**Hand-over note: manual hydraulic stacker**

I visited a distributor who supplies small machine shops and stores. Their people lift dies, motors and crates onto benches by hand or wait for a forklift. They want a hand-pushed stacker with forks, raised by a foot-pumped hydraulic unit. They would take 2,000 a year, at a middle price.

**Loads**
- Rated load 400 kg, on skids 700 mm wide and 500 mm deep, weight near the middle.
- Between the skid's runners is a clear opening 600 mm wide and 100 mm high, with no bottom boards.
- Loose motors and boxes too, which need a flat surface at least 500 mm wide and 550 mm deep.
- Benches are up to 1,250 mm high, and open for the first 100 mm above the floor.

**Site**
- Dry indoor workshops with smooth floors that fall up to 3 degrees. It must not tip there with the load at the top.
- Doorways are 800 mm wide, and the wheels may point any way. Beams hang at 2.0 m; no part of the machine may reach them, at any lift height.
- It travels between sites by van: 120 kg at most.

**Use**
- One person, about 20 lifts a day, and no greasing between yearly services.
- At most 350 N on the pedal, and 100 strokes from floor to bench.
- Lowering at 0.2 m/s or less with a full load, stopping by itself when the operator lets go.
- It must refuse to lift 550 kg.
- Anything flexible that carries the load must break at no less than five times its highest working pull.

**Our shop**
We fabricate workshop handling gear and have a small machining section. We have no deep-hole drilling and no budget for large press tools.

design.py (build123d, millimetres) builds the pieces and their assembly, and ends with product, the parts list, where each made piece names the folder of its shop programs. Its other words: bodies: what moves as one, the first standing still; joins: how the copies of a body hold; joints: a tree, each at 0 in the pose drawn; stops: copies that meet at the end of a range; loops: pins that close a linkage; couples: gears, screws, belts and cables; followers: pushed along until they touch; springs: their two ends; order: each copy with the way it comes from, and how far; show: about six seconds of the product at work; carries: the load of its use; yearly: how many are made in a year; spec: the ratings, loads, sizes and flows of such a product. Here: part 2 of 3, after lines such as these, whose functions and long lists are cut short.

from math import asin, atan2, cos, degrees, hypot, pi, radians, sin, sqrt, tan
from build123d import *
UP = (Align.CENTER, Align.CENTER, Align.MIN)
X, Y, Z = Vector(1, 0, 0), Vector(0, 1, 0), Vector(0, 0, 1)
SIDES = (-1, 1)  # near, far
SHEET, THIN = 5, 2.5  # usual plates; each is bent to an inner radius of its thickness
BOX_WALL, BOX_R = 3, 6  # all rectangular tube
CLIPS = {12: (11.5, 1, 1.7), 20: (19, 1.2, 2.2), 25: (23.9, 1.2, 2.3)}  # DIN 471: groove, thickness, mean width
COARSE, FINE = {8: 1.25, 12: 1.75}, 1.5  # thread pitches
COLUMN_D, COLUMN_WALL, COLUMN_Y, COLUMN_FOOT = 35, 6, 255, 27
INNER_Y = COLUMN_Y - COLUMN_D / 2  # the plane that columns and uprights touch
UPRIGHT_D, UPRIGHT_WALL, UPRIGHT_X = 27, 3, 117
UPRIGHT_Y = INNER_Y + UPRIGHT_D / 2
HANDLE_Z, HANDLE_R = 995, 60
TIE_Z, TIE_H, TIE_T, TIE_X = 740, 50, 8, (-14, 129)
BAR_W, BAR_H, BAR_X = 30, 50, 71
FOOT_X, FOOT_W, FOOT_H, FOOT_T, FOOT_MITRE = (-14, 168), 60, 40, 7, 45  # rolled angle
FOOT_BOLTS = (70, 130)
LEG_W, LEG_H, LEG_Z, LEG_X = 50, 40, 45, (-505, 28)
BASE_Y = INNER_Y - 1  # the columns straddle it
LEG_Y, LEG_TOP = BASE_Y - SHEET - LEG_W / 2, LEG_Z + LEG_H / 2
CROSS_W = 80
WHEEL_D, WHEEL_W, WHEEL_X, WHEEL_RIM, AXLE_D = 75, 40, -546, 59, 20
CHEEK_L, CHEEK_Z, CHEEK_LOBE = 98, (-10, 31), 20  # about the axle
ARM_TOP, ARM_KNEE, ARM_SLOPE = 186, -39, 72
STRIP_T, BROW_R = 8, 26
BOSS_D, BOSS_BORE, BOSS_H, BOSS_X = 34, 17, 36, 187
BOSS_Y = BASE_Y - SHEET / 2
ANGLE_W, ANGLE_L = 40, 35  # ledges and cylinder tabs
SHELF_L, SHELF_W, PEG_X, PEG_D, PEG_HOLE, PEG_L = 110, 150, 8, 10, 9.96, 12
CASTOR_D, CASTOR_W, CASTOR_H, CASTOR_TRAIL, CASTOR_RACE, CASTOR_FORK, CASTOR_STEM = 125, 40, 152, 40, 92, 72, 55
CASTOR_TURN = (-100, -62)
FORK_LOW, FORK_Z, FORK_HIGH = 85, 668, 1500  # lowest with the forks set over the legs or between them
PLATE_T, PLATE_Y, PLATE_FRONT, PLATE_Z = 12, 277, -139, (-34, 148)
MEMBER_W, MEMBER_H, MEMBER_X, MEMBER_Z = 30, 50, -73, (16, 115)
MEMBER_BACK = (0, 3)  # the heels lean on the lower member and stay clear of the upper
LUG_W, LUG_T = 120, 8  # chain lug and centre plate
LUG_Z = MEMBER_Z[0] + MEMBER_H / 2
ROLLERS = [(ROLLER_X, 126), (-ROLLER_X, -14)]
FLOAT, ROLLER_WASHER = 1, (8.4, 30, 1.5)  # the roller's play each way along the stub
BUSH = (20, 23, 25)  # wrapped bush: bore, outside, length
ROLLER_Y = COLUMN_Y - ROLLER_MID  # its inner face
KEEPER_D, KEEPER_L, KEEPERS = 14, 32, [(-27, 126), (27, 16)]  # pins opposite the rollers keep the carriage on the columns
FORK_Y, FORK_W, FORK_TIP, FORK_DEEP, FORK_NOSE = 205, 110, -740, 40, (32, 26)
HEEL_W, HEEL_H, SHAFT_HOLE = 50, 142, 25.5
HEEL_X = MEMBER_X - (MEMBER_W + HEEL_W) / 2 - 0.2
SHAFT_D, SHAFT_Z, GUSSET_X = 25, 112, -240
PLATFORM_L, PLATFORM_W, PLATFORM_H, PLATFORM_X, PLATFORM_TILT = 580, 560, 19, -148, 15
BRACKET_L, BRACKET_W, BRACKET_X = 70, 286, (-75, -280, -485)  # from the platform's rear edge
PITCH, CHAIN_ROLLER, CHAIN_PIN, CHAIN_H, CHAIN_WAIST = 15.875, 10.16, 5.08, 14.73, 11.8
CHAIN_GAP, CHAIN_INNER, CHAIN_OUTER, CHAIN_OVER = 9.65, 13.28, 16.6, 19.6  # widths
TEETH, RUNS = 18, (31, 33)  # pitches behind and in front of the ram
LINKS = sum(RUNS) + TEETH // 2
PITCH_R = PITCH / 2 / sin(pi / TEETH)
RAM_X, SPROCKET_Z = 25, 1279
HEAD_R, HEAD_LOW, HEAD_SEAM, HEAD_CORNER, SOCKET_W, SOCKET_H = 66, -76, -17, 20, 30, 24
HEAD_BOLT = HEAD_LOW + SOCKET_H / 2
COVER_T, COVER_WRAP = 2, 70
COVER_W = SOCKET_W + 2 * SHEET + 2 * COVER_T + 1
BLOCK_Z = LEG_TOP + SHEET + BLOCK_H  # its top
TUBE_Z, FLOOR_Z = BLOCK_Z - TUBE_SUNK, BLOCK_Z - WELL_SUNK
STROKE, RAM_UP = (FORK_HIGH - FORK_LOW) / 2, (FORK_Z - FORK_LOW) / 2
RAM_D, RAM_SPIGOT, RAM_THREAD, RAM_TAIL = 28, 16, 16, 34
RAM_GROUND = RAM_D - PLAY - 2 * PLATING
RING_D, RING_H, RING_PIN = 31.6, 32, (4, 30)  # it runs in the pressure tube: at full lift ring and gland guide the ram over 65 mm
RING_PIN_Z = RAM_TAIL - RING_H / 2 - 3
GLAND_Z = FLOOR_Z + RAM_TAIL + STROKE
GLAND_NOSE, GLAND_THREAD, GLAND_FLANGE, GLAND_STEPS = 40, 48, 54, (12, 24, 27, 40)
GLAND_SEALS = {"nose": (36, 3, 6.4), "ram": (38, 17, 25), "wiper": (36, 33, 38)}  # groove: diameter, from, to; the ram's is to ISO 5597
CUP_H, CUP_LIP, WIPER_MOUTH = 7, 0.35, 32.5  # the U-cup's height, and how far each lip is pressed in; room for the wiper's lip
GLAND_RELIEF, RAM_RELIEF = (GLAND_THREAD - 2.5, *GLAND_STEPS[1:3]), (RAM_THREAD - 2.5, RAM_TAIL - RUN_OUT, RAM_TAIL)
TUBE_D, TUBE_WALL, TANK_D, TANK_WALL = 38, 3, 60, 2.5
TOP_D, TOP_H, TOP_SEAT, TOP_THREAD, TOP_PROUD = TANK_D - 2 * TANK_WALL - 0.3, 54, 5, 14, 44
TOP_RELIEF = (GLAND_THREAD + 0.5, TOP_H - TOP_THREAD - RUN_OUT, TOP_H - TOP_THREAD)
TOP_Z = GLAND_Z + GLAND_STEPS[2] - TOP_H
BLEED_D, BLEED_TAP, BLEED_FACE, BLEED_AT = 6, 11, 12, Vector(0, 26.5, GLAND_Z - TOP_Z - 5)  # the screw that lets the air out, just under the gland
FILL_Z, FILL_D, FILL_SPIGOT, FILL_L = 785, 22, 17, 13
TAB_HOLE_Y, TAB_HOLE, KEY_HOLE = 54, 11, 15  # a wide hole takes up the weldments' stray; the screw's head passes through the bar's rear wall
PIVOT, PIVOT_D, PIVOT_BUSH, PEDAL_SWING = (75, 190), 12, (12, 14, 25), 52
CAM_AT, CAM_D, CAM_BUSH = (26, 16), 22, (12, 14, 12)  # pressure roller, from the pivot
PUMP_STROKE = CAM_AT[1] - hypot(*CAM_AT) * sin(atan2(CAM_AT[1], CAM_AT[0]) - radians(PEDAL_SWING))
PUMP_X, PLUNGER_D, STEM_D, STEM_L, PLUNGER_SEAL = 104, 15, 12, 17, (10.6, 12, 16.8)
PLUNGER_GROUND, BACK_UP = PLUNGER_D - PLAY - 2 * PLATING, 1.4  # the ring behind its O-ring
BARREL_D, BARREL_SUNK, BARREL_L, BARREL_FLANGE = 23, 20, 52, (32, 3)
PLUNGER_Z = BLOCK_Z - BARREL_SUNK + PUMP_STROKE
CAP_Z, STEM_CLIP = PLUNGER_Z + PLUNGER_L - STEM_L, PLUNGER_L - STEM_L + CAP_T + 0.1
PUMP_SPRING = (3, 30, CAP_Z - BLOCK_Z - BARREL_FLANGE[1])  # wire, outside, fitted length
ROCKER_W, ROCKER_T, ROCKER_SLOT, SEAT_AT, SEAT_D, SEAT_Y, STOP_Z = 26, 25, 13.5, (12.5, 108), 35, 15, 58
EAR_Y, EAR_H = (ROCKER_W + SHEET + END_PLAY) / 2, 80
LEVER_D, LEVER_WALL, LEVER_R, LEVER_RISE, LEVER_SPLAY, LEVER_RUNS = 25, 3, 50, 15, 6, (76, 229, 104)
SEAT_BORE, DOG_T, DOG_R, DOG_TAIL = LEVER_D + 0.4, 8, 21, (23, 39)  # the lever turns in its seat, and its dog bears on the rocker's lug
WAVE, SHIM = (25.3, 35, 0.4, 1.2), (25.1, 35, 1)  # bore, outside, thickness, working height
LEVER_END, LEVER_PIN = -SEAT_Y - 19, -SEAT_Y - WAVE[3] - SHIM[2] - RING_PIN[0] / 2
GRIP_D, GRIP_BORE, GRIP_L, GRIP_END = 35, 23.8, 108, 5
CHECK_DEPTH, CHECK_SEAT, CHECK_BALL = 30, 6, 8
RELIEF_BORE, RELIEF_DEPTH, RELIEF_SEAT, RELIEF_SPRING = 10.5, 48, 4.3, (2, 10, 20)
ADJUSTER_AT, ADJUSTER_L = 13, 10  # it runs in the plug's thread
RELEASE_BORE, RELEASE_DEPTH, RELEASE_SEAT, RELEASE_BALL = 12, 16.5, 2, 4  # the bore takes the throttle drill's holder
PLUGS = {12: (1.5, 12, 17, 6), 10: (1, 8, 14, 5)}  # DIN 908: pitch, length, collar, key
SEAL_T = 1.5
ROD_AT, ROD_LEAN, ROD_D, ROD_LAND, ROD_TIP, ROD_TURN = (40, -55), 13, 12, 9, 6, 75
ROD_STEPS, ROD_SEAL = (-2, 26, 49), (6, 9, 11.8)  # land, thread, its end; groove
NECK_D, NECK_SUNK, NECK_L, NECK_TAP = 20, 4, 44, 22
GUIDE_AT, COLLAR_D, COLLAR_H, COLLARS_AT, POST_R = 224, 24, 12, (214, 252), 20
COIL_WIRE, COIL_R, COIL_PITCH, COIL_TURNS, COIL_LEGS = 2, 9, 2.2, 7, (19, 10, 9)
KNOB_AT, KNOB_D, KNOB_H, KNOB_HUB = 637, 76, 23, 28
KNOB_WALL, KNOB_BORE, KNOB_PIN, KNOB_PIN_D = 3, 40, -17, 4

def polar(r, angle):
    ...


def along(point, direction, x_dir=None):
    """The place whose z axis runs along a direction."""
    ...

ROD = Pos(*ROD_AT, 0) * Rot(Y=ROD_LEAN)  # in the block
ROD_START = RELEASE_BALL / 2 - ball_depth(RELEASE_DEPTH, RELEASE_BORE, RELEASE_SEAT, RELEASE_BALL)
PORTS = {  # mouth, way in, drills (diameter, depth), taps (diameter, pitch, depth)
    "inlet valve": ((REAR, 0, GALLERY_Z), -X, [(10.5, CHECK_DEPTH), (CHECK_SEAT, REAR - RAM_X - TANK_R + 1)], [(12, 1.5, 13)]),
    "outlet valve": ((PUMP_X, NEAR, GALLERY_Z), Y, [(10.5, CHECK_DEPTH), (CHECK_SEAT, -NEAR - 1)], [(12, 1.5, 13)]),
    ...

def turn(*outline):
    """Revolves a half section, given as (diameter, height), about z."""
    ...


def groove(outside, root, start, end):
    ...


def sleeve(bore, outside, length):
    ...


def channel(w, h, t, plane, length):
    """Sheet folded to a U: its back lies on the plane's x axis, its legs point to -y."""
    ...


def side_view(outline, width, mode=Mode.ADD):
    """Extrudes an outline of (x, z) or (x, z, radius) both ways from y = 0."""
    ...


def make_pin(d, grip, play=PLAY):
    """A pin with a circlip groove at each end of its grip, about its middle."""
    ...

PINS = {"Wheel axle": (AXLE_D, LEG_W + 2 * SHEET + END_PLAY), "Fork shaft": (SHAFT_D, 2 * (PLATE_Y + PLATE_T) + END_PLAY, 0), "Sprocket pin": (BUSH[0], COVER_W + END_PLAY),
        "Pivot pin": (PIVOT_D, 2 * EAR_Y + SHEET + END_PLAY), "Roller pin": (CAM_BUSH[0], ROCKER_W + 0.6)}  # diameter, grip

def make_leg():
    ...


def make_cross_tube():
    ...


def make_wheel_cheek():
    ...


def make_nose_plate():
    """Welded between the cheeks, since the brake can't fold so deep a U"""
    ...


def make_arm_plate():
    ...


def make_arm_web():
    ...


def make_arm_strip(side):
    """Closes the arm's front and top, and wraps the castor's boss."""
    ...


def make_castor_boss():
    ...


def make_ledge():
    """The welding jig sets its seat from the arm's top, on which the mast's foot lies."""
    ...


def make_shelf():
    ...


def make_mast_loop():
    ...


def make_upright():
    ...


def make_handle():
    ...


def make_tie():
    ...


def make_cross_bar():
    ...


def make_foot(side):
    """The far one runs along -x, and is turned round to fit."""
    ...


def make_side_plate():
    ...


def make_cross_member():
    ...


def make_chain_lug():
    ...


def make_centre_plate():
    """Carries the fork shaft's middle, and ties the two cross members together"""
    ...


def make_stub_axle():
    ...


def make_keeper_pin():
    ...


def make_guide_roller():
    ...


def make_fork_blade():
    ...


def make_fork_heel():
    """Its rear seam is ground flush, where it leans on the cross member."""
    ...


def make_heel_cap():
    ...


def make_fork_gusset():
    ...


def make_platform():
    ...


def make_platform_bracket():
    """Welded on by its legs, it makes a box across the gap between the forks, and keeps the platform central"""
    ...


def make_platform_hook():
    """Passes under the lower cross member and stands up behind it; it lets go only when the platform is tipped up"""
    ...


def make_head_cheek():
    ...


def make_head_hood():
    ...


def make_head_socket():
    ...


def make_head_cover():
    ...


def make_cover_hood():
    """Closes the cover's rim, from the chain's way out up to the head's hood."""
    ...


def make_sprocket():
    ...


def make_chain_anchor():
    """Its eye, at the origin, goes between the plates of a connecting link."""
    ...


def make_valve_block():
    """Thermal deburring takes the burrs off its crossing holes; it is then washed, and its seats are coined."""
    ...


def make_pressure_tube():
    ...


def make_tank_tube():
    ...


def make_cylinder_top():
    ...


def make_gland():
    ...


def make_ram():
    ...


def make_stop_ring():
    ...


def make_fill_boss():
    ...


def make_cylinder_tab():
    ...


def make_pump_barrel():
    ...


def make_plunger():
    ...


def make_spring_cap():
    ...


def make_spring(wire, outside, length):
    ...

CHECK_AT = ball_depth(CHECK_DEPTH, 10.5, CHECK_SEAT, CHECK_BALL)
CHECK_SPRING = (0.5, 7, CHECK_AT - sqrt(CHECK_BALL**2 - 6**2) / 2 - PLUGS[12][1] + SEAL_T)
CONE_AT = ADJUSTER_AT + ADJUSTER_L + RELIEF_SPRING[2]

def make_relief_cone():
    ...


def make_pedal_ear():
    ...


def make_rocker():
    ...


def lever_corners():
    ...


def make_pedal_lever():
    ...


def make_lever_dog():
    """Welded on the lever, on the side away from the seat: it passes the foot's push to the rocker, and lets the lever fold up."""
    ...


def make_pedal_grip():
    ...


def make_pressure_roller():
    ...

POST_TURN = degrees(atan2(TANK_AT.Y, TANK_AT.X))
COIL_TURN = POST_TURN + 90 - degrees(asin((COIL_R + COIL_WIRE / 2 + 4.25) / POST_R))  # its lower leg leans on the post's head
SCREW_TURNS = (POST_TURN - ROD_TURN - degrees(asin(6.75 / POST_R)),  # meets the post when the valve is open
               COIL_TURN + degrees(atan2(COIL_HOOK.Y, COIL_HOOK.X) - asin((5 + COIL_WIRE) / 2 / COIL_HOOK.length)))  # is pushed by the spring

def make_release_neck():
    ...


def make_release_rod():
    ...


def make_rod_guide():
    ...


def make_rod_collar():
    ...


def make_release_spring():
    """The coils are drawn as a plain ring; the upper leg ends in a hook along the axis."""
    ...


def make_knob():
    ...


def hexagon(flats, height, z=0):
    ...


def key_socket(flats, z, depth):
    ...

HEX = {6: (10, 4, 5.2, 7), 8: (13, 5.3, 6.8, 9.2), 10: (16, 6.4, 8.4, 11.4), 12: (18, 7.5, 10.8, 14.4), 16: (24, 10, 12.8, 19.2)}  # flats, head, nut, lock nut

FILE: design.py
def make_bolt(d, length):
    with BuildPart() as bolt:
        turn((0, -length), (d - 1.2, -length), (d, 0.6 - length), (d, 0), (0, 0))
        hexagon(*HEX[d][:2])
    return bolt.part

def make_nut(d, kind="plain"):
    flats, _, plain, tall = HEX[d]
    with BuildPart() as nut:
        hexagon(flats, d / 2 if kind == "thin" else plain)
        if kind in ("lock", "dome"):
            Cylinder(0.475 * flats, tall + 1.4 * (kind == "dome"), align=UP)
        if kind == "dome":
            with Locations((0, 0, tall + 1.4)):
                Sphere(0.475 * flats, arc_size1=0, align=UP)
        Cylinder(d / 2, tall, align=UP, mode=Mode.SUBTRACT)
    return nut.part


def make_socket_screw(d, length, head, high, key):
    """Cap screw, plug (a low head) or set screw (none)."""
    with BuildPart() as screw:
        turn((0, -length), (d - 1.2, -length), (d, 0.6 - length), (d, 0), (0, 0))
        if high:
            turn((0, 0), (head, 0), (head, high - 0.5), (head - 1, high), (0, high))
        key_socket(key, high, 0.8 * key)
    return screw.part


def make_plug(d):
    _, length, collar, key = PLUGS[d]
    return make_socket_screw(d, length, collar, 3, key)


def make_breather():
    """Lets air in and out as the oil's level swings; its filter is left out"""
    _, length, collar, _ = PLUGS[12]
    with BuildPart() as breather:
        turn((0, -length), (10.8, -length), (12, 0.6 - length), (12, 0), (0, 0))
        hexagon(collar, 7)
        Hole(2)
    return breather.part


def make_tube_plug(d, wall):
    """Its ribs are wider than the tube's bore, and bend over as it goes in."""
    ribs, root = d - 2 * wall + 0.8, d - 2 * wall - 2.4
    with BuildPart() as plug:
        turn((0, 1.6), (d - 1.6, 1.6), (d, 0.8), (d, 0), (ribs, 0), (ribs, -12), (root - 3, -12), (root - 3, 0), (0, 0))
        for z in (-8, -4, 0):
            groove(ribs + 1, root, z - 3, z)
    return plug.part


def make_split_ring(bore, outside, t, gap):
    with BuildPart() as ring:
        add(sleeve(bore, outside, t))
        Box(gap, outside, 2 * t, align=(Align.CENTER, Align.MAX, Align.MIN), mode=Mode.SUBTRACT)
    return ring.part


def make_circlip(d):
    """Without its lugs"""
    root, t, wide = CLIPS[d]
    return make_split_ring(root, root + 2 * wide, t, 2)


def make_o_ring(bore, cord):
    with BuildPart() as ring:
        Torus((bore + cord) / 2, cord / 2)
    return ring.part


def make_u_cup():
    """Its heel on z = 0, its lips toward +z."""
    rod, outside = RAM_D, GLAND_SEALS["ram"][0]
    middle, lip = (rod + outside) / 2, CUP_H - 1.3
    with BuildPart() as cup:
        turn((rod + 0.4, 0), (outside - 0.4, 0), (outside + 2 * CUP_LIP, lip), (outside - 1.2, CUP_H), (middle + 2, CUP_H), (middle, CUP_H / 2), (middle - 2, CUP_H), (rod + 1.2, CUP_H), (rod - 2 * CUP_LIP, lip))
    return cup.part


def make_wiper():
    outside = GLAND_SEALS["wiper"][0]
    with BuildPart() as wiper:
        turn((RAM_D + 0.6, 0), (outside, 0), (outside, 4.5), (RAM_D + 3.6, 4.5), (RAM_D + 1, 6), (RAM_GROUND, 6))
    return wiper.part


def make_wave_washer():
    """Three waves, at its working height."""
    bore, outside, t, high = WAVE
    rims = [Edge.make_spline([polar(d / 2, a) + Z * (high - t) / 2 * (1 + cos(radians(3 * a))) for a in range(0, 360, 10)], periodic=True) for d in (bore, outside)]
    with BuildPart() as washer:
        extrude(Face.make_surface_from_curves(*rims), t, Z)
    return washer.part


def make_ball(d):
    with BuildPart() as ball:
        Sphere(d / 2)
    return ball.part


def make_peg():
    with BuildPart() as peg:
        Cylinder(PEG_D / 2, PEG_L, align=UP)
        chamfer(peg.edges().filter_by(GeomType.CIRCLE), 1)
    return peg.part


def make_wheel_tread():
    with BuildPart() as tread:
        Cylinder(WHEEL_D / 2, WHEEL_W)
        fillet(tread.edges().filter_by(GeomType.CIRCLE), 3)
        Hole(WHEEL_RIM / 2)
    return tread.part


def make_wheel_centre():
    """Hub with two 6204 bearings and their spacers."""
    with BuildPart() as centre:
        Cylinder(WHEEL_RIM / 2, WHEEL_W)
        for z in (-WHEEL_W / 2 - 1, WHEEL_W / 2 - 1):
            groove(47, AXLE_D, z, z + 2)
        Cylinder(AXLE_D / 2 + 4, LEG_W - 1)
        Hole(AXLE_D / 2)
    return centre.part


CASTOR_AXLE = Vector(CASTOR_TRAIL, 0, CASTOR_D / 2 - CASTOR_H)


def make_castor_head():
    with BuildPart() as head:
        turn((0, CASTOR_STEM), (14, CASTOR_STEM), (16, CASTOR_STEM - 1), (16, -7), (CASTOR_RACE - 34, -7), (CASTOR_RACE - 26, -5), (CASTOR_RACE - 12, -5), (CASTOR_RACE, -10),
             (CASTOR_RACE, -15), (16, -15), (16, -22.4), (24, -22.4), (24, -24.5), (0, -24.5))
        hexagon(24, 7, -7)
    return head.part


def make_castor_fork():
    """With its axle bolt; the brake is drawn released and fixed"""
    x, _, z = CASTOR_AXLE
    leg = CASTOR_FORK / 2
    with BuildPart() as fork:
        channel(CASTOR_FORK, CASTOR_H, 4, Plane((-leg, 0, -18.2), Y, X), 3 * leg)
        side_view([(-28, -18.2), (-28, -30), (x - 12, z - 15, 10), (x + 16, z - 15, 12), (x + 12, z + 30), (28, -30), (28, -18.2)], CASTOR_FORK, Mode.INTERSECT)
        turn((16, -22.2), (CASTOR_RACE - 16, -22.2), (CASTOR_RACE - 8, -15.2), (16, -15.2))
        Hole(16.2 / 2)
        with Locations(along(CASTOR_AXLE, Y)):
            Cylinder(6, CASTOR_FORK)
            for s in SIDES:
                with Locations((0, 0, s * (leg - 6))):
                    Cylinder(9, 9)  # spacers
                with Locations((0, 0, s * (leg + 5.5))):
                    add(make_nut(12).moved(Pos(Z=-5.5)))
            Cylinder(6, CASTOR_FORK + 22)
        with Locations(Pos(CASTOR_AXLE) * Rot(Y=25)):  # brake shoe on its arm
            with Locations((0, leg + 1.5, 0)):
                Box(24, 3, CASTOR_D / 2 + 6, align=UP)
            with Locations((0, leg + 3, CASTOR_D / 2 + 3)):
                Box(28, leg + 12, 3, align=(Align.CENTER, Align.MAX, Align.MIN))
        with Locations(CASTOR_AXLE + Y * (leg + 3)):  # rocking foot plate
            Box(96, 3, 24, align=(Align.CENTER, Align.MIN, Align.CENTER))
            with Locations((-35, 0, 12), (35, 0, 12)):
                Box(26, 40, 3, align=(Align.CENTER, Align.MIN, Align.MAX))
    return fork.part


def make_castor_wheel():
    with BuildPart() as wheel:
        Cylinder(CASTOR_D / 2, CASTOR_W)
        fillet(wheel.edges().filter_by(GeomType.CIRCLE), 6)
        for z in (-CASTOR_W / 2, CASTOR_W / 2 - 10):
            groove(CASTOR_D - 32, 36, z, z + 10)
        Cylinder(10, CASTOR_FORK - 22)
        Hole(6.05)
    return wheel.part


def make_link(outer):
    gap, wide, d, length = (CHAIN_INNER + 0.2, CHAIN_OUTER, CHAIN_PIN, CHAIN_OVER) if outer else (CHAIN_GAP, CHAIN_INNER, CHAIN_ROLLER, CHAIN_GAP)
    with BuildPart() as link:
        with BuildSketch():
            SlotCenterToCenter(PITCH, CHAIN_H)
            with GridLocations(0, CHAIN_WAIST + PITCH, 1, 2):
                Circle(PITCH / 2, mode=Mode.SUBTRACT)
        extrude(amount=wide / 2, both=True)
        Box(3 * PITCH, PITCH, gap, mode=Mode.SUBTRACT)
        with GridLocations(PITCH, 0, 2, 1):
            Cylinder(d / 2, length)
            if not outer:
                Hole(CHAIN_PIN / 2 + 0.04)
    return link.part


def chain_pins(ram=0):
    """Where the pins lie about the sprocket, from the mast's anchor to the carriage's, when the ram has risen so far."""
    steps = [n - RUNS[0] - ram / PITCH for n in range(LINKS + 1)]
    wraps = [min(max(t, 0), TEETH / 2) for t in steps]
    return [polar(PITCH_R, w * 360 / TEETH) - Y * abs(t - w) * PITCH for t, w in zip(steps, wraps)]


def chain_headings(ram=0):
    pins = chain_pins(ram)
    return [degrees(atan2(q.Y - p.Y, q.X - p.X)) % 360 for p, q in zip(pins, pins[1:])]


# Places
CARRIAGE = Pos(Z=FORK_Z)

PLATFORM = Pos(PLATFORM_X, 0, FORK_Z) * Rot(Y=PLATFORM_TILT)
HEAD = Pos(RAM_X, 0, SPROCKET_Z)
BLOCK = Pos(Z=BLOCK_Z)
GLAND = Pos(RAM_X, 0, GLAND_Z)
RELEASE = BLOCK * ROD
ROCKER = Pos(PIVOT[0], 0, PIVOT[1])
SEAT = ROCKER * Pos(SEAT_AT[0], 0, SEAT_AT[1])
LEVER = SEAT * Rot(Y=-LEVER_RISE)
COIL = RELEASE * Pos(Z=GUIDE_AT + SHEET / 2 + COIL_WIRE / 2 + 0.1) * Rot(Z=COIL_TURN)
ACROSS = Rot(X=-90)  # z along +y
CASTORS = [Pos(BOSS_X, s * BOSS_Y, CASTOR_H) * Rot(Z=a) for s, a in zip(SIDES, CASTOR_TURN)]
WHEELS = [Pos(WHEEL_X, s * LEG_Y, WHEEL_D / 2) for s in SIDES]
GUIDES = [along((x, s * ROLLER_Y, FORK_Z + z), s * Y) for s in SIDES for x, z in ROLLERS]
SHAFT = Pos(HEEL_X, 0, FORK_Z + SHAFT_Z)
CAM = ROCKER * Pos(CAM_AT[0], 0, CAM_AT[1])
FOOT_HOLES = [Pos(x, s * LEG_Y, ARM_TOP) for s in SIDES for x in FOOT_BOLTS]
CHAIN = HEAD * Rot(X=90)

LINK_PLACES = [CHAIN * Pos(p) * Rot(Z=a) * Pos(X=PITCH / 2) for p, a in zip(chain_pins(), chain_headings())]
ANCHORS = [HEAD * Pos(s * PITCH_R, 0, -n * PITCH) for s, n in zip((1, -1), RUNS)]
ANCHOR_GRIPS = [(RAM_X + PITCH_R, TIE_Z - BAR_H / 2, TIE_Z + BAR_H / 2), (RAM_X - PITCH_R, FORK_Z + LUG_Z, FORK_Z + LUG_Z + LUG_T)]
PORT = {name: BLOCK * along(mouth, way) for name, (mouth, way, *_) in PORTS.items()}  # z points inward
CHECKS = [PORT["inlet valve"], PORT["outlet valve"]]
RELIEF = PORT["relief valve"]
BIG_PLUGS = [p * Rot(X=180) for p in (*CHECKS, RELIEF)]
FILLER = along((RAM_X, TANK_D / 2 + FILL_L, FILL_Z), Y)  # 0.8 litres of ISO VG 32: cylinder and galleries take 0.6 at full lift
BLEED = Pos(RAM_X, 0, TOP_Z) * along(BLEED_AT, Y)  # eased while pumping, until oil comes without air
TABS = [along((BAR_X - BAR_W / 2, s * TAB_HOLE_Y, TIE_Z), -X) for s in SIDES]
SMALL_PLUGS = [PORT[name] * Rot(X=180) for name in ("pressure gallery", "ram gallery", "relief return", "release return")]
COLLARS = [RELEASE * Pos(Z=z) * Rot(Z=a) for z, a in zip(COLLARS_AT, SCREW_TURNS)]


def clips(place, pin):
    """The places of a pin's two circlips."""
    return [place * along((0, s * PINS[pin][1] / 2, 0), s * Y) for s in SIDES]


def copies(piece, places):
    return [place * piece for place in places]


def pair(x, y, z):
    return [Pos(x, s * y, z) for s in SIDES]


if __name__ == "__main__":
    assembly = Compound(children=[
        *copies(make_leg(), [p * along((0, 0, 0), X) for p in pair(sum(LEG_X) / 2, LEG_Y, LEG_Z)]),  # Leg
        Pos(LEG_X[1] - CROSS_W / 2, 0, LEG_Z) * ACROSS * make_cross_tube(),  # Cross tube-1
        *copies(make_wheel_cheek(), [p * q for p in WHEELS for q in pair(0, (LEG_W + SHEET) / 2, 0)]),  # Wheel cheek
        *copies(make_nose_plate(), [p * Pos((SHEET - CHEEK_L) / 2 + 1, 0, sum(CHEEK_Z) / 2) for p in WHEELS]),  # Nose plate
        *copies(make_arm_plate(), pair(0, BOSS_Y, 0)),  # Arm plate
        *copies(make_arm_web(), pair(0, LEG_Y - (LEG_W + SHEET) / 2, 0)),  # Arm web
        Pos(Y=-LEG_Y) * make_arm_strip(-1),  # Left arm strip-1
        Pos(Y=LEG_Y) * make_arm_strip(1),  # Right arm strip-1
        *copies(make_castor_boss(), pair(BOSS_X, BOSS_Y, CASTOR_H)),  # Castor boss
        *copies(make_ledge(), [p * along((0, 0, 0), Y, -X) for p in pair(COLUMN_D / 2 + SHEET + 0.2, BASE_Y + ANGLE_L / 2, COLUMN_FOOT - SHEET)]),  # Ledge
        Pos(Z=LEG_TOP) * make_shelf(),  # Shelf-1
        Pos(PEG_X, 0, LEG_TOP) * make_peg(),  # Peg-1
        *copies(make_wheel_tread(), [p * ACROSS for p in WHEELS]),  # Wheel tread
        *copies(make_wheel_centre(), [p * ACROSS for p in WHEELS]),  # Wheel centre
        *copies(make_pin(*PINS["Wheel axle"]), [p * ACROSS for p in WHEELS]),  # Wheel axle
        *copies(make_circlip(AXLE_D), [c for p in WHEELS for c in clips(p, "Wheel axle")] + clips(HEAD, "Sprocket pin")),  # Circlip 20
        *copies(make_castor_head(), CASTORS),  # Castor head
        *copies(make_castor_fork(), CASTORS),  # Castor fork
        *copies(make_castor_wheel(), [p * Pos(CASTOR_AXLE) * ACROSS for p in CASTORS]),  # Castor wheel
        *copies(sleeve(16.2, 27.4, 3.5), pair(BOSS_X, BOSS_Y, CASTOR_H + BOSS_H)),  # Castor washer
        *copies(make_nut(16, "dome"), pair(BOSS_X, BOSS_Y, CASTOR_H + BOSS_H + 3.5)),  # Castor nut
        Pos() * make_mast_loop(),  # Mast loop-1
        *copies(make_upright(), [p * Rot(Z=a) for p, a in zip(pair(UPRIGHT_X, UPRIGHT_Y, ARM_TOP), (180, 0))]),  # Upright
        *copies(make_tube_plug(UPRIGHT_D, UPRIGHT_WALL), [p * Rot(X=180) for p in pair(UPRIGHT_X, UPRIGHT_Y, ARM_TOP)]),  # Upright plug
        Pos(UPRIGHT_X, 0, HANDLE_Z) * make_handle(),  # Handle-1
        *copies(make_tie(), pair(0, INNER_Y - TIE_T / 2, TIE_Z)),  # Tie
        Pos(BAR_X, 0, TIE_Z) * ACROSS * make_cross_bar(),  # Cross bar-1
        Pos(0, -INNER_Y, ARM_TOP) * make_foot(-1),  # Left foot-1
        Pos(0, INNER_Y, ARM_TOP) * Rot(Z=180) * make_foot(1),  # Right foot-1
        *copies(make_bolt(10, 30), [p * Pos(Z=FOOT_T) for p in FOOT_HOLES]),  # Mast bolt
        *copies(sleeve(10.5, 20, 2), [p * Pos(Z=-STRIP_T - 2) for p in FOOT_HOLES]),  # Mast washer
        *copies(make_nut(10, "lock"), [p * Pos(Z=-STRIP_T - 2) * Rot(X=180) for p in FOOT_HOLES]),  # Mast nut
        *copies(make_side_plate(), pair(0, PLATE_Y + PLATE_T / 2, FORK_Z)),  # Side plate
        *copies(make_cross_member(), [Pos(MEMBER_X + x, 0, FORK_Z + z) * ACROSS for x, z in zip(MEMBER_BACK, MEMBER_Z)]),  # Cross member
        Pos(Z=FORK_Z + LUG_Z) * make_chain_lug(),  # Chain lug-1
        CARRIAGE * make_centre_plate(),  # Centre plate-1
        *copies(make_stub_axle(), [p * Pos(Z=PLATE_Y + PLATE_T - ROLLER_Y) * Rot(X=180) for p in GUIDES]),  # Stub axle
        *copies(make_keeper_pin(), [along((x, s * PLATE_Y, FORK_Z + z), -s * Y) for s in SIDES for x, z in KEEPERS]),  # Keeper pin
        *copies(make_guide_roller(), GUIDES),  # Guide roller
        *copies(sleeve(*BUSH), [p * Pos(Z=0.2) for p in GUIDES] + [HEAD * ACROSS * Pos(Z=-BUSH[2] / 2)]),  # Bush
        *copies(sleeve(*ROLLER_WASHER), [p * Pos(Z=-FLOAT - ROLLER_WASHER[2]) for p in GUIDES]),  # Roller washer
        *copies(make_bolt(8, 16), [p * Pos(Z=-FLOAT - ROLLER_WASHER[2]) * Rot(X=180) for p in GUIDES]),  # Roller bolt
        SHAFT * ACROSS * make_pin(*PINS["Fork shaft"]),  # Fork shaft-1
        *copies(make_circlip(SHAFT_D), clips(SHAFT, "Fork shaft")),  # Circlip 25
        *copies(make_fork_blade(), pair(0, FORK_Y, FORK_Z)),  # Fork blade
        *copies(make_fork_heel(), pair(HEEL_X, FORK_Y, FORK_Z + HEEL_H / 2)),  # Fork heel
        *copies(make_heel_cap(), pair(HEEL_X, FORK_Y, FORK_Z + HEEL_H)),  # Heel cap
        *copies(make_fork_gusset(), [p * q for p in pair(0, FORK_Y, FORK_Z) for q in pair(0, (FORK_W + SHEET) / 2, 0)]),  # Fork gusset
        PLATFORM * make_platform(),  # Platform-1
        *copies(make_platform_bracket(), [PLATFORM * Pos(X=x) for x in BRACKET_X]),  # Platform bracket
        PLATFORM * make_platform_hook(),  # Platform hook-1
        BLOCK * make_valve_block(),  # Valve block-1
        Pos(RAM_X, 0, TUBE_Z) * make_pressure_tube(),  # Pressure tube-1
        BLOCK * Pos(X=RAM_X) * make_tank_tube(),  # Tank tube-1
        Pos(RAM_X, 0, TOP_Z) * make_cylinder_top(),  # Cylinder top-1
        BLEED * sleeve(6.7, 11, 1),  # Bonded seal 6-1
        BLEED * Pos(Z=1) * make_socket_screw(BLEED_D, 10, 10, 6, 5),  # Bleed screw-1
        along((RAM_X, TANK_D / 2, FILL_Z), Y) * make_fill_boss(),  # Fill boss-1
        *copies(make_cylinder_tab(), [along((BAR_X - BAR_W / 2, s * TANK_D / 2, TIE_Z), s * Z, s * Y) for s in SIDES]),  # Cylinder tab
        *copies(make_socket_screw(8, 25, 13, 8, 6), [p * Pos(Z=-BOX_WALL) * Rot(X=180) for p in TABS]),  # Tab bolt
        *copies(sleeve(8.4, 24, 2), [p * Pos(Z=SHEET) for p in TABS]),  # Tab washer
        *copies(make_nut(8, "lock"), [p * Pos(Z=SHEET + 2) for p in TABS]),  # Tab nut
        GLAND * make_gland(),  # Gland-1
        GLAND * Pos(Z=sum(GLAND_SEALS["nose"][1:]) / 2) * make_o_ring(36, 2.5),  # Gland seal-1
        GLAND * Pos(Z=(sum(GLAND_SEALS["ram"][1:]) + CUP_H) / 2) * Rot(X=180) * make_u_cup(),  # Ram seal-1
        GLAND * Pos(Z=GLAND_SEALS["wiper"][1]) * make_wiper(),  # Wiper-1
        Pos(RAM_X, 0, FLOOR_Z + RAM_UP) * make_ram(),  # Ram-1
        Pos(RAM_X, 0, FLOOR_Z + RAM_UP + RAM_TAIL - RING_H) * make_stop_ring(),  # Stop ring-1
        along((RAM_X, -RING_PIN[1] / 2, FLOOR_Z + RAM_UP + RING_PIN_Z), Y) * sleeve(2.4, *RING_PIN),  # Ring pin-1
        *copies(make_ball(CHECK_BALL), [p * Pos(Z=CHECK_AT) for p in CHECKS]),  # Check ball
        *copies(make_spring(*CHECK_SPRING), [p * Pos(Z=PLUGS[12][1] - SEAL_T) for p in CHECKS]),  # Check spring
        RELIEF * Pos(Z=CONE_AT) * make_relief_cone(),  # Relief cone-1
        RELIEF * Pos(Z=ADJUSTER_AT + ADJUSTER_L) * make_spring(*RELIEF_SPRING),  # Relief spring-1
        RELIEF * Pos(Z=ADJUSTER_AT) * Rot(X=180) * make_socket_screw(12, ADJUSTER_L, 0, 0, 6),  # Relief adjuster-1
        *copies(sleeve(12.7, 18, SEAL_T), [*BIG_PLUGS, FILLER]),  # Bonded seal 12
        *copies(make_plug(12), [p * Pos(Z=SEAL_T) for p in BIG_PLUGS]),  # Plug 12
        FILLER * Pos(Z=SEAL_T) * make_breather(),  # Breather-1
        *copies(sleeve(10.7, 16, SEAL_T), SMALL_PLUGS),  # Bonded seal 10
        *copies(make_plug(10), [p * Pos(Z=SEAL_T) for p in SMALL_PLUGS]),  # Plug 10
        BLOCK * Pos(X=PUMP_X) * make_pump_barrel(),  # Pump barrel-1
        Pos(PUMP_X, 0, PLUNGER_Z) * make_plunger(),  # Plunger-1
        Pos(PUMP_X, 0, PLUNGER_Z + (sum(PLUNGER_SEAL[1:]) - BACK_UP) / 2) * make_o_ring(10.5, 2.5),  # Plunger seal-1
        Pos(PUMP_X, 0, PLUNGER_Z + PLUNGER_SEAL[2] - BACK_UP) * make_split_ring(PLUNGER_SEAL[0], PLUNGER_D, BACK_UP, 0.3),  # Back-up ring-1
        Pos(PUMP_X, 0, CAP_Z) * make_spring_cap(),  # Spring cap-1
        BLOCK * Pos(PUMP_X, 0, BARREL_FLANGE[1]) * make_spring(*PUMP_SPRING),  # Pump spring-1
        *copies(make_pedal_ear(), pair(PIVOT[0], EAR_Y, PIVOT[1])),  # Pedal ear
        ROCKER * make_rocker(),  # Rocker-1
        ROCKER * ACROSS * make_pin(*PINS["Pivot pin"]),  # Pivot pin-1
        CAM * ACROSS * make_pin(*PINS["Roller pin"]),  # Roller pin-1
        *copies(make_circlip(12), clips(ROCKER, "Pivot pin") + clips(CAM, "Roller pin") + [Pos(PUMP_X, 0, PLUNGER_Z + STEM_CLIP) * Rot(Z=90)]),  # Circlip 12
        CAM * ACROSS * Pos(Z=-CAM_BUSH[2] / 2) * make_pressure_roller(),  # Pressure roller-1
        CAM * ACROSS * Pos(Z=-CAM_BUSH[2] / 2) * sleeve(*CAM_BUSH),  # Roller bush-1
        ROCKER * ACROSS * Pos(Z=-PIVOT_BUSH[2] / 2) * sleeve(*PIVOT_BUSH),  # Pivot bush-1
        along((RAM_X + TANK_D / 2 + 55, 0, PIVOT[1] + STOP_Z), X) * make_bolt(8, 55),  # Stop bolt-1
        ROCKER * along((ROCKER_T, 0, STOP_Z), X) * make_nut(8),  # Stop nut-1
        LEVER * make_pedal_lever(),  # Pedal lever-1
        LEVER * along(lever_corners()[-1], Y) * make_pedal_grip(),  # Pedal grip-1
        LEVER * along(lever_corners()[0], -Y) * make_tube_plug(LEVER_D, LEVER_WALL),  # Lever plug-1
        SEAT * Pos(Y=SEAT_Y + DOG_T / 2) * make_lever_dog(),  # Lever dog-1
        LEVER * along((0, -SEAT_Y, 0), -Y) * make_wave_washer(),  # Wave washer-1
        LEVER * along((0, -SEAT_Y - WAVE[3], 0), -Y) * sleeve(*SHIM),  # Lever washer-1
        LEVER * Pos(0, LEVER_PIN, -RING_PIN[1] / 2) * sleeve(2.4, *RING_PIN),  # Lever pin-1
        RELEASE * make_release_neck(),  # Release neck-1

        RELEASE * Pos(Z=ROD_START - RELEASE_BALL / 2) * make_ball(RELEASE_BALL),  # Release ball-1
        RELEASE * make_release_rod(),  # Release rod-1
        RELEASE * Pos(Z=sum(ROD_SEAL[1:]) / 2) * make_o_ring(6, 2),  # Rod seal-1
        RELEASE * Pos(Z=GUIDE_AT) * make_rod_guide(),  # Rod guide-1
        RELEASE * Pos(polar(POST_R, POST_TURN) + Z * (GUIDE_AT + SHEET / 2)) * make_socket_screw(5, 16, 8.5, 5, 4),  # Stop post-1
        *copies(make_rod_collar(), COLLARS),  # Rod collar

        *copies(make_socket_screw(5, 12, 8.5, 5, 4), [p * along((ROD_D / 2 + 12, 0, 0), X) for p in COLLARS]),  # Collar screw
        COIL * make_release_spring(),  # Release spring-1
        RELEASE * Pos(Z=KNOB_AT) * make_knob(),  # Knob-1
        RELEASE * along((0, 9, KNOB_AT + KNOB_PIN), -Y) * sleeve(2.4, KNOB_PIN_D, 18),  # Knob pin-1
        HEAD * Pos(Z=HEAD_BOLT) * make_head_socket(),  # Head socket-1
        *copies(make_head_cheek(), pair(RAM_X, (SOCKET_W + SHEET) / 2, SPROCKET_Z)),  # Head cheek
        HEAD * make_head_hood(),  # Head hood-1
        *copies(make_head_cover(), pair(RAM_X, (COVER_W - COVER_T) / 2, SPROCKET_Z)),  # Head cover
        HEAD * make_cover_hood(),  # Cover hood-1
        HEAD * along((0, -COVER_W / 2, HEAD_BOLT), -Y) * make_bolt(6, 55),  # Head bolt-1
        HEAD * along((0, COVER_W / 2, HEAD_BOLT), Y) * make_nut(6, "lock"),  # Head nut-1
        HEAD * ACROSS * make_pin(*PINS["Sprocket pin"]),  # Sprocket pin-1
        HEAD * ACROSS * make_sprocket(),  # Sprocket-1
        *copies(make_link(True), LINK_PLACES[::2]),  # Outer link
        *copies(make_link(False), LINK_PLACES[1::2]),  # Inner link
        *copies(make_chain_anchor(), ANCHORS),  # Chain anchor
        *copies(make_nut(12, "thin"), [along((x, 0, high), Z, Y) for x, low, high in ANCHOR_GRIPS]),  # Anchor nut
        *copies(make_nut(12, "lock"), [along((x, 0, low), -Z, Y) for x, low, high in ANCHOR_GRIPS]),  # Anchor lock nut
    ])


def each(name, *numbers):
    return [f"{name}-{n}" for n in numbers or (1, 2)]


def one(*names):
    return [f"{name}-1" for name in names]


def joined(kind, first, *others):
    return [[first, other, kind] for other in others]


def put(pieces, way=None, travel=60):
    return {"put": pieces, "from": list(way), "travel": travel} if way else {"put": pieces}


def joint(name, kind, on, place, axis=None, **more):
    return {"name": name, "type": kind, "on": on, "moves": name, "at": list(place.position), "axis": list(axis or place.z_axis.direction), **more}


def male(d, pitch, start, end, outside=True):
    return {"male": outside, "d": d, "pitch": pitch, "from": list(start), "to": list(end)}


def female(d, pitch, start, end):
    return male(d, pitch, start, end, False)


BLUE, RED, BLACK, ZINC, CHROME = "#2c3254 paint", "#cc1f1c paint", "#1b1c22 paint", "zinc steel", "chrome"
MILD, STRONG, FREE, C45 = "mild steel S235", "structural steel S355", "free-cutting steel 11SMnPb30", "steel C45"
MADE = [  # the mast is chromed by a plater after welding
    (MILD, BLUE, "Wheel cheek, Nose plate, Arm web, Castor boss, Ledge, Shelf, Fork blade, Heel cap, Fork gusset"),
    (STRONG, BLUE, "Leg, Cross tube, Arm plate, Left arm strip, Right arm strip, Fork heel"),
    (STRONG, CHROME, "Mast loop, Upright, Cross bar, Tie, Left foot, Right foot"),
    (MILD, CHROME, "Handle"),
    (STRONG, RED, "Side plate, Cross member, Chain lug, Centre plate, Stub axle"),
    (MILD, RED, "Keeper pin, Platform, Platform bracket, Platform hook"),
    (STRONG, BLACK, "Valve block, Pressure tube, Tank tube, Cylinder top, Pump barrel, Pedal ear, Pedal lever, Lever dog"),
    (MILD, BLACK, "Fill boss, Cylinder tab, Release neck, Rod guide"),
    (MILD, ZINC, "Head socket, Head cheek, Head hood, Head cover, Cover hood"),
    (C45, ZINC, "Wheel axle, Fork shaft, Sprocket pin, Pivot pin, Roller pin, Guide roller, Chain anchor, Sprocket, Release rod"),
    (FREE, ZINC, "Spring cap, Rod collar"),
    (C45, CHROME, "Ram, Plunger"),
    ("cast iron", ZINC, "Gland"), ("cast iron", "steel", "Stop ring"), ("cast steel", BLACK, "Rocker"), (C45, "steel", "Relief cone, Pressure roller"),
    ("spring steel", "steel", "Pump spring, Check spring, Relief spring, Release spring"),
    ("ABS", "#e8301c plastic", "Knob"), ("rubber NBR", "black rubber", "Pedal grip"),
]
# Bolts are of class 8.8 or better; the O-rings are nitrile, 90 Shore A
STANDARD = {"Peg": "ISO2338 10x12", "Castor nut": "DIN1587 M16", "Mast bolt": "ISO4017 M10x30", "Mast washer": "ISO7089 M10",
            "Mast nut": "ISO7040 M10", "Roller bolt": "ISO4017 M8x16", "Tab bolt": "ISO4762 M8x25", "Tab nut": "ISO7040 M8",
            "Gland seal": "ORING 36x2.5", "Bleed screw": "ISO4762 M6x10", "Plunger seal": "ORING 10.5x2.5", "Rod seal": "ORING 6x2", "Check ball": "BALL 8", "Release ball": "BALL 4",
            "Stop bolt": "ISO4017 M8x55", "Stop nut": "ISO4032 M8", "Stop post": "ISO4762 M5x16", "Collar screw": "ISO4762 M5x12",
            "Head bolt": "ISO4017 M6x55", "Head nut": "ISO7040 M6", "Anchor nut": "ISO4035 M12", "Anchor lock nut": "ISO7040 M12"}
WHEEL, CASTOR = "polyurethane roller 75 x 40, bore 20, ball-bearing, 350 kg", "swivel castor 125 x 40 polyurethane, stem M16 x 55, side brake, 200 kg"
ROLLER_CHAIN = f"roller chain 10B-1, {LINKS} pitches with two connecting links, 22.2 kN"
UNITS = {  # as sold, material, finish, grams
    "Wheel tread": (WHEEL, "polyurethane", "#d8233a plastic", 80), "Wheel centre": (WHEEL, "steel", "steel", 620),
    "Castor head": (CASTOR, "steel", ZINC, 380), "Castor fork": (CASTOR, "steel", ZINC, 620), "Castor wheel": (CASTOR, "polyurethane", "#d8233a plastic", 420),
    "Outer link": (ROLLER_CHAIN, "steel", ZINC, 14), "Inner link": (ROLLER_CHAIN, "steel", ZINC, 16),
    "Bush": ("wrapped composite bush 20 x 23 x 25", "mild steel strip with sintered bronze and PTFE lining", "tin-plated steel", 19),
    "Roller bush": ("wrapped composite bush 12 x 14 x 12", "mild steel strip with sintered bronze and PTFE lining", "tin-plated steel", 4),
    "Pivot bush": ("wrapped composite bush 12 x 14 x 25", "mild steel strip with sintered bronze and PTFE lining", "tin-plated steel", 8),
    "Roller washer": ("large or penny washer M8, 30 x 1.5, zinc steel", "mild steel", ZINC, 8),
    "Tab washer": ("large or penny washer ISO7093 M8, 24 x 2, zinc steel", "mild steel", ZINC, 6),
    "Castor washer": ("spring lock washer M16, DIN 127 B, 16.2 x 27.4 x 3.5", "spring steel", ZINC, 9),
    "Breather": ("breather plug M12x1.5 with sintered filter, hexagon 17", MILD, ZINC, 18),
    "Relief adjuster": (f"socket set screw DIN 913 M12x1.5 x {ADJUSTER_L}, fine pitch, flat point, 45H", "alloy steel", "blackened steel", 6),
    "Upright plug": (f"ribbed plug for tube dia. {UPRIGHT_D} x 1-3", "polyethylene", "black plastic", 3),
    "Lever plug": (f"ribbed plug for tube dia. {LEVER_D} x 1-3", "polyethylene", "black plastic", 3),
    "Wave washer": ("wave spring washer 25 x 35 x 0.4, for 25 mm shaft, 60 N", "spring steel", "steel", 1.4),
    "Lever washer": ("shim ring 25 x 35 x 1, steel, DIN 988", "steel strip, cold rolled", "steel", 4),
    **dict.fromkeys(("Ring pin", "Lever pin"), ("slotted spring pin ISO 8752 4 x 30, heavy duty", "spring steel", "steel", 2)),
    "Ram seal": ("hydraulic rod seal 28 x 38 x 7, polyurethane u-cup, 400 bar", "polyurethane rubber, 93 Shore A", "blue rubber", 3.5),
    "Wiper": ("rod wiper 28 x 36 x 4.5/6", "rubber NBR", "black rubber", 2),
    "Back-up ring": ("split back-up ring for O-ring, 10.6 x 15 x 1.4", "PTFE", "white plastic", 0.3),
    "Bonded seal 6": ("bonded seal M6, 6.7 x 11 x 1, nitrile, 400 bar", ZINC, ZINC, 0.3),
    "Knob pin": ("slotted spring pin ISO 8752 4 x 18, heavy duty", "spring steel", "steel", 1),
    **{f"Circlip {d}": (f"shaft circlip DIN 471 {d} x {t}, groove {root} x {t + 0.1:.1f}", "spring steel", ZINC, d**2 / 320) for d, (root, t, *_) in CLIPS.items()},
    **{f"Plug {d}": (f"screw plug DIN908 M{d}x{pitch}, steel, hexagon socket {key}", MILD, ZINC, d) for d, (pitch, _, _, key) in PLUGS.items()},
    **{f"Bonded seal {d}": (f"bonded seal M{d}, {d + 0.7} x {d + 6} x 1.5, nitrile, 400 bar", ZINC, ZINC, 1) for d in PLUGS},
}
THREADS = {
    "Castor head": [male(16, 2, Z * 20, Z * CASTOR_STEM)],
    **{f"Plug {d}": [male(d, pitch, -Z * SEAL_T, -Z * length)] for d, (pitch, length, *_) in PLUGS.items()},
    "Breather": [male(12, FINE, -Z * SEAL_T, -Z * PLUGS[12][1])], "Relief adjuster": [male(12, FINE, Z * 0, -Z * ADJUSTER_L)],
    "Ram": [male(RAM_THREAD, FINE, Z * 0, Z * RAM_RELIEF[1])], "Stop ring": [female(RAM_THREAD, FINE, Z * 0, Z * RING_H)],
    "Gland": [male(GLAND_THREAD, FINE, Z * GLAND_STEPS[0], Z * GLAND_STEPS[1])], "Cylinder top": [female(GLAND_THREAD, FINE, Z * TOP_RELIEF[2], Z * TOP_H), female(BLEED_D, 1, BLEED_AT, BLEED_AT - Y * BLEED_TAP)],
    "Rocker": [female(8, COARSE[8], Z * STOP_Z, Z * STOP_Z + X * ROCKER_T)],
    "Release rod": [male(ROD_D, COARSE[ROD_D], Z * ROD_STEPS[1], Z * ROD_STEPS[2])], "Release neck": [female(ROD_D, COARSE[ROD_D], Z * (NECK_L - NECK_SUNK - NECK_TAP), Z * (NECK_L - NECK_SUNK))],
}
PIECES = {name: {"folder": name.lower().replace(" ", "_"), "material": material, "finish": finish} for material, finish, names in MADE for name in names.split(", ")}
PIECES |= {name: {"bought": size} for name, size in STANDARD.items()}
PIECES |= {name: dict(zip(("bought", "material", "finish", "grams"), unit)) for name, unit in UNITS.items()}
for name, threads in THREADS.items():
    PIECES[name]["threads"] = threads
for name in (*[f"Circlip {d}" for d in CLIPS], "Upright plug", "Lever plug", "Wave washer", "Back-up ring"):
    PIECES[name]["flexible"] = True

FOUR = (1, 2, 3, 4)
HANDS = [(1, -1, "Left"), (2, 1, "Right")]
ROD_WAY, ROD_LIFT = RELEASE.z_axis.direction, COARSE[ROD_D] * ROD_TURN / 360
DOWN_BY, UP_BY = FORK_LOW - FORK_Z, FORK_HIGH - FORK_Z
FORK_IN, FORK_OUT = FORK_Y - (FORK_W + LUG_T) / 2 - SHEET, PLATE_Y - FORK_Y - FORK_W / 2 - SHEET
FOLD = 90 - LEVER_RISE + degrees(asin((SEAT.position.X - RAM_X - (TANK_D + GRIP_D) / 2) / lever_corners()[-1].X))  # past upright, until the grip leans on the tank

LINK_NAMES = [f"{'Inner' if n % 2 else 'Outer'} link-{n // 2 + 1}" for n in range(LINKS)]
SHOW_UP, SHOW_DOWN = 26, -6  # pitches of the ram
HINGED = range(RUNS[0] + SHOW_DOWN, LINKS)
CLIPPED = {20: each("Wheel axle", 1, 1, 2, 2) + each("Sprocket pin", 1, 1), 25: each("Fork shaft", 1, 1), 12: each("Pivot pin", 1, 1) + each("Roller pin", 1, 1) + one("Plunger")}

# Thread locker holds the roller bolts, relief adjuster, stop post and collar screws; it stands in no join
JOINS = [  # welds are MIG fillets, or flare welds along the tubes; the stub axles are welded round from outside
    *joined("weld", "Cross tube-1", *each("Leg"), *each("Arm web"), "Shelf-1"), *joined("press", "Peg-1", "Shelf-1"),
    *joined("weld", "Mast loop-1", *each("Upright"), *each("Tie"), "Left foot-1", "Right foot-1"),
    *joined("weld", "Handle-1", *each("Upright")), *joined("weld", "Cross bar-1", *each("Tie")),
    *joined("weld", "Chain lug-1", "Cross member-1"), *joined("weld", "Centre plate-1", *each("Cross member")),
    *joined("weld", "Platform-1", *each("Platform bracket", 1, 2, 3)), *joined("weld", "Platform hook-1", "Platform bracket-1"),
    *joined("weld", "Valve block-1", *one("Pressure tube", "Tank tube", "Pump barrel", "Release neck")), *joined("weld", "Cylinder top-1", *one("Pressure tube", "Tank tube")),
    *joined("weld", "Tank tube-1", *each("Cylinder tab"), *each("Pedal ear"), *one("Fill boss", "Rod guide")),
    *joined("weld", "Head socket-1", *each("Head cheek")), *joined("weld", "Head hood-1", *each("Head cheek")), *joined("weld", "Cover hood-1", *each("Head cover")),
    *joined("weld", "Pedal lever-1", "Lever dog-1"), *joined("press", "Pedal grip-1", "Pedal lever-1"), *joined("press", "Knob pin-1", *one("Release rod", "Knob")),
    *joined("press", "Ring pin-1", *one("Ram", "Stop ring")), *joined("press", "Pedal lever-1", *one("Lever pin", "Lever plug")), *[[f"Upright plug-{n}", f"Upright-{n}", "press"] for n in (1, 2)],
    *[[f"Circlip {d}-{n}", pin, "snap"] for d, pins in CLIPPED.items() for n, pin in enumerate(pins, 1)],
    *joined("press", "Bush-5", "Sprocket-1"), *joined("press", "Roller bush-1", "Pressure roller-1"), *joined("press", "Pivot bush-1", "Rocker-1"), *[[f"Bush-{n}", f"Guide roller-{n}", "press"] for n in FOUR],
]
for n, s, hand in HANDS:
    both = (2 * n - 1, 2 * n)
    JOINS += joined("weld", f"Leg-{n}", f"{hand} arm strip-1", *each("Wheel cheek", *both)) + joined("weld", f"Nose plate-{n}", *each("Wheel cheek", *both))
    JOINS += joined("weld", f"Arm plate-{n}", f"Leg-{n}", f"Castor boss-{n}", f"Ledge-{n}")
    JOINS += joined("weld", f"{hand} arm strip-1", f"Arm plate-{n}", f"Arm web-{n}", f"Castor boss-{n}") + joined("weld", f"Upright-{n}", f"Tie-{n}", f"{hand} foot-1")
    JOINS += joined("weld", f"Side plate-{n}", *each("Cross member"), *each("Stub axle", *both), *each("Keeper pin", *both))
    JOINS += joined("weld", f"Fork heel-{n}", f"Fork blade-{n}", f"Heel cap-{n}", *each("Fork gusset", *both)) + joined("weld", f"Fork blade-{n}", *each("Fork gusset", *both))

BODIES = {
    "frame": one("Cross tube"),
    "ram": one("Ram", "Stop ring", "Ring pin", "Head socket", "Head hood", "Cover hood", "Head bolt", "Head nut", "Sprocket pin") + each("Head cheek") + each("Head cover") + each("Circlip 20", 5, 6),
    "sprocket": ["Sprocket-1", "Bush-5"],
    "carriage": one("Chain lug", "Centre plate", "Fork shaft") + each("Side plate") + each("Cross member") + each("Circlip 25") + ["Chain anchor-2", "Anchor nut-2", "Anchor lock nut-2"]
    + [c for name in ("Stub axle", "Keeper pin", "Roller washer", "Roller bolt") for c in each(name, *FOUR)],
    "platform": one("Platform", "Platform hook") + each("Platform bracket", 1, 2, 3),
    "pedal": one("Rocker", "Pivot bush", "Roller pin", "Stop bolt", "Stop nut") + each("Circlip 12", 3, 4),
    "lever": one("Pedal lever", "Pedal grip", "Lever dog", "Wave washer", "Lever washer", "Lever pin", "Lever plug"),
    "pressure roller": one("Pressure roller", "Roller bush"),
    "plunger": one("Plunger", "Plunger seal", "Back-up ring", "Spring cap") + ["Circlip 12-5"],
    "release": one("Release rod", "Rod seal", "Knob", "Knob pin") + each("Rod collar") + each("Collar screw"),
    "release ball": one("Release ball"),
    **{f"link {n}": [LINK_NAMES[n]] for n in HINGED},
    **{f"roller {n}": [f"Guide roller-{n}", f"Bush-{n}"] for n in FOUR},
}
JOINTS = [
    joint("ram", "slide", "frame", GLAND, range=[DOWN_BY / 2, UP_BY / 2], holds_by="load"),  # the oil that the valves trap holds it
    joint("sprocket", "hinge", "ram", HEAD, Y),
    joint("carriage", "slide", "frame", CARRIAGE, range=[DOWN_BY, UP_BY]),
    joint("platform", "turn-slide", "carriage", PLATFORM, -X, about=list(Y), range={"slide": [0, 10 - FORK_TIP], "turn": [-PLATFORM_TILT, 0]}, loose=True),  # until its hook is past the fork tips
    joint("pedal", "hinge", "frame", ROCKER, Y, range=[0, PEDAL_SWING], holds_by=one("Pressure roller", "Plunger")),
    joint("lever", "hinge", "pedal", SEAT, Y, range=[-FOLD, 0], holds_by=one("Wave washer", "Rocker")),
    joint("pressure roller", "hinge", "pedal", CAM, Y),
    joint("plunger", "slide", "frame", Pos(PUMP_X, 0, PLUNGER_Z), range=[-PUMP_STROKE, 0]),
    joint("release", "screw", "frame", RELEASE, pitch=COARSE[ROD_D], range=[0, ROD_TURN]),
    joint("release ball", "slide", "frame", RELEASE, range=[0, ROD_LIFT], after={"release": ROD_TURN}, holds_by="load"),
    *[joint(f"link {n}", "hinge", f"link {n - 1}" if n - 1 in HINGED else "frame", LINK_PLACES[n] * Pos(X=-PITCH / 2), range=[-30, 30], limp=True) for n in HINGED],
    *[joint(f"roller {n}", "hinge", "carriage", place, Y) for n, place in zip(FOUR, GUIDES)],
]
STOPS = [("ram", DOWN_BY / 2, "Ram-1", "Valve block-1"), ("ram", UP_BY / 2, "Stop ring-1", "Gland-1"),
         ("lever", 0, "Lever dog-1", "Rocker-1"), ("lever", -FOLD, "Pedal grip-1", "Tank tube-1"),
         ("pedal", 0, "Stop bolt-1", "Tank tube-1"), ("plunger", -PUMP_STROKE, "Plunger-1", "Valve block-1"), ("release", ROD_TURN, "Collar screw-1", "Stop post-1")]
for (n, s, hand), castor, wheel in zip(HANDS, CASTORS, WHEELS):
    BODIES |= {f"fork {n}": [f"{name}-{n}" for name in ("Fork blade", "Fork heel", "Heel cap")] + each("Fork gusset", 2 * n - 1, 2 * n),
               f"wheel {n}": [f"Wheel centre-{n}", f"Wheel tread-{n}"], f"castor {n}": [f"Castor fork-{n}"], f"castor wheel {n}": [f"Castor wheel-{n}"]}
    JOINTS += [joint(f"fork {n}", "slide", "carriage", SHAFT, s * Y, range=[-FORK_IN, FORK_OUT]), joint(f"wheel {n}", "hinge", "frame", wheel, Y),
               joint(f"castor {n}", "hinge", "frame", castor), joint(f"castor wheel {n}", "hinge", f"castor {n}", castor * Pos(CASTOR_AXLE) * ACROSS)]
    STOPS += [(f"fork {n}", -FORK_IN, f"Fork gusset-{n + 1}", "Centre plate-1"), (f"fork {n}", FORK_OUT, f"Fork gusset-{3 * n - 2}", f"Side plate-{n}")]


def group(name, *steps):
    return {"group": name, "steps": list(steps)}


def clipped(name, first):
    """A circlip at each end of a pin that lies along y."""
    return [put([f"{name}-{first + k}"], s * Y, 10) for k, s in enumerate(SIDES)]


def plugged(size, n, place):
    return [put([f"{name} {size}-{n}"], place.z_axis.direction, 20) for name in ("Bonded seal", "Plug")]


def base_steps(n, s, hand):
    return [put([f"Leg-{n}"], s * Y), put(each("Wheel cheek", 2 * n - 1, 2 * n), -X), put([f"Nose plate-{n}"], -X),
            put([f"Arm web-{n}"], Z), put([f"{hand} arm strip-1"], Z), put([f"Arm plate-{n}"], s * Y), put([f"Castor boss-{n}"], Z), put([f"Ledge-{n}"], s * Y)]


def wheel_steps(n, s, hand):
    return [put([f"Wheel centre-{n}", f"Wheel tread-{n}"], Z, 90), put([f"Wheel axle-{n}"], s * Y, 80), *clipped("Circlip 20", 2 * n - 1),
            put([f"Castor {part}-{n}" for part in ("head", "fork", "wheel")], -Z, 70), put([f"Castor washer-{n}"], Z), put([f"Castor nut-{n}"], Z)]


def fork_steps(n, s, hand):
    return [group(f"fork {n}", put([f"Fork blade-{n}"]), put([f"Fork heel-{n}"], Z), put([f"Heel cap-{n}"], Z), put([f"Fork gusset-{2 * n - 1}"], -Y), put([f"Fork gusset-{2 * n}"], Y)),
            put([f"@fork {n}"], -X, 100)]


def roller_steps(n):
    way = -GUIDES[n - 1].z_axis.direction
    return [group(f"roller {n}", put([f"Guide roller-{n}"]), put([f"Bush-{n}"], -way)), put([f"@roller {n}"], way), put([f"Roller washer-{n}"], way), put([f"Roller bolt-{n}"], way)]


def anchor_steps(n):
    return [group(f"anchor {n}", put([f"Chain anchor-{n}"]), put([f"Anchor nut-{n}"], -Z)), put([f"@anchor {n}"], Z, 120), put([f"Anchor lock nut-{n}"], -Z, 100)]

def lifted(ram, seconds, **more):
    turns = [now - drawn for now, drawn in zip(chain_headings(ram), chain_headings())]
    return {"move": {"ram": ram, **{f"link {n}": turns[n] - turns[n - 1] for n in HINGED}, **more}, "seconds": seconds, "steady": True}


SHOW = [{"move": {"platform.turn": -PLATFORM_TILT}, "seconds": 0.4}]
for n in range(0, SHOW_UP, 2):
    SHOW += [lifted((n + k) * PITCH, 0.08, pedal=k * PEDAL_SWING / 2) for k in (1, 2)] + [{"move": {"pedal": 0}, "seconds": 0.1}]
SHOW += [{"move": {"release": ROD_TURN, "release ball": ROD_LIFT}, "seconds": 0.3}, *[lifted(n * PITCH, 0.05) for n in range(SHOW_UP - 1, SHOW_DOWN - 1, -1)],
         {"move": {"release": 0, "release ball": 0}, "seconds": 0.2}, {"move": {"lever": -FOLD}, "seconds": 0.5}]

ORDER = [
    put(one("Cross tube")), *[step for side in HANDS for step in base_steps(*side)], put(one("Shelf"), Z), put(one("Peg"), Z),
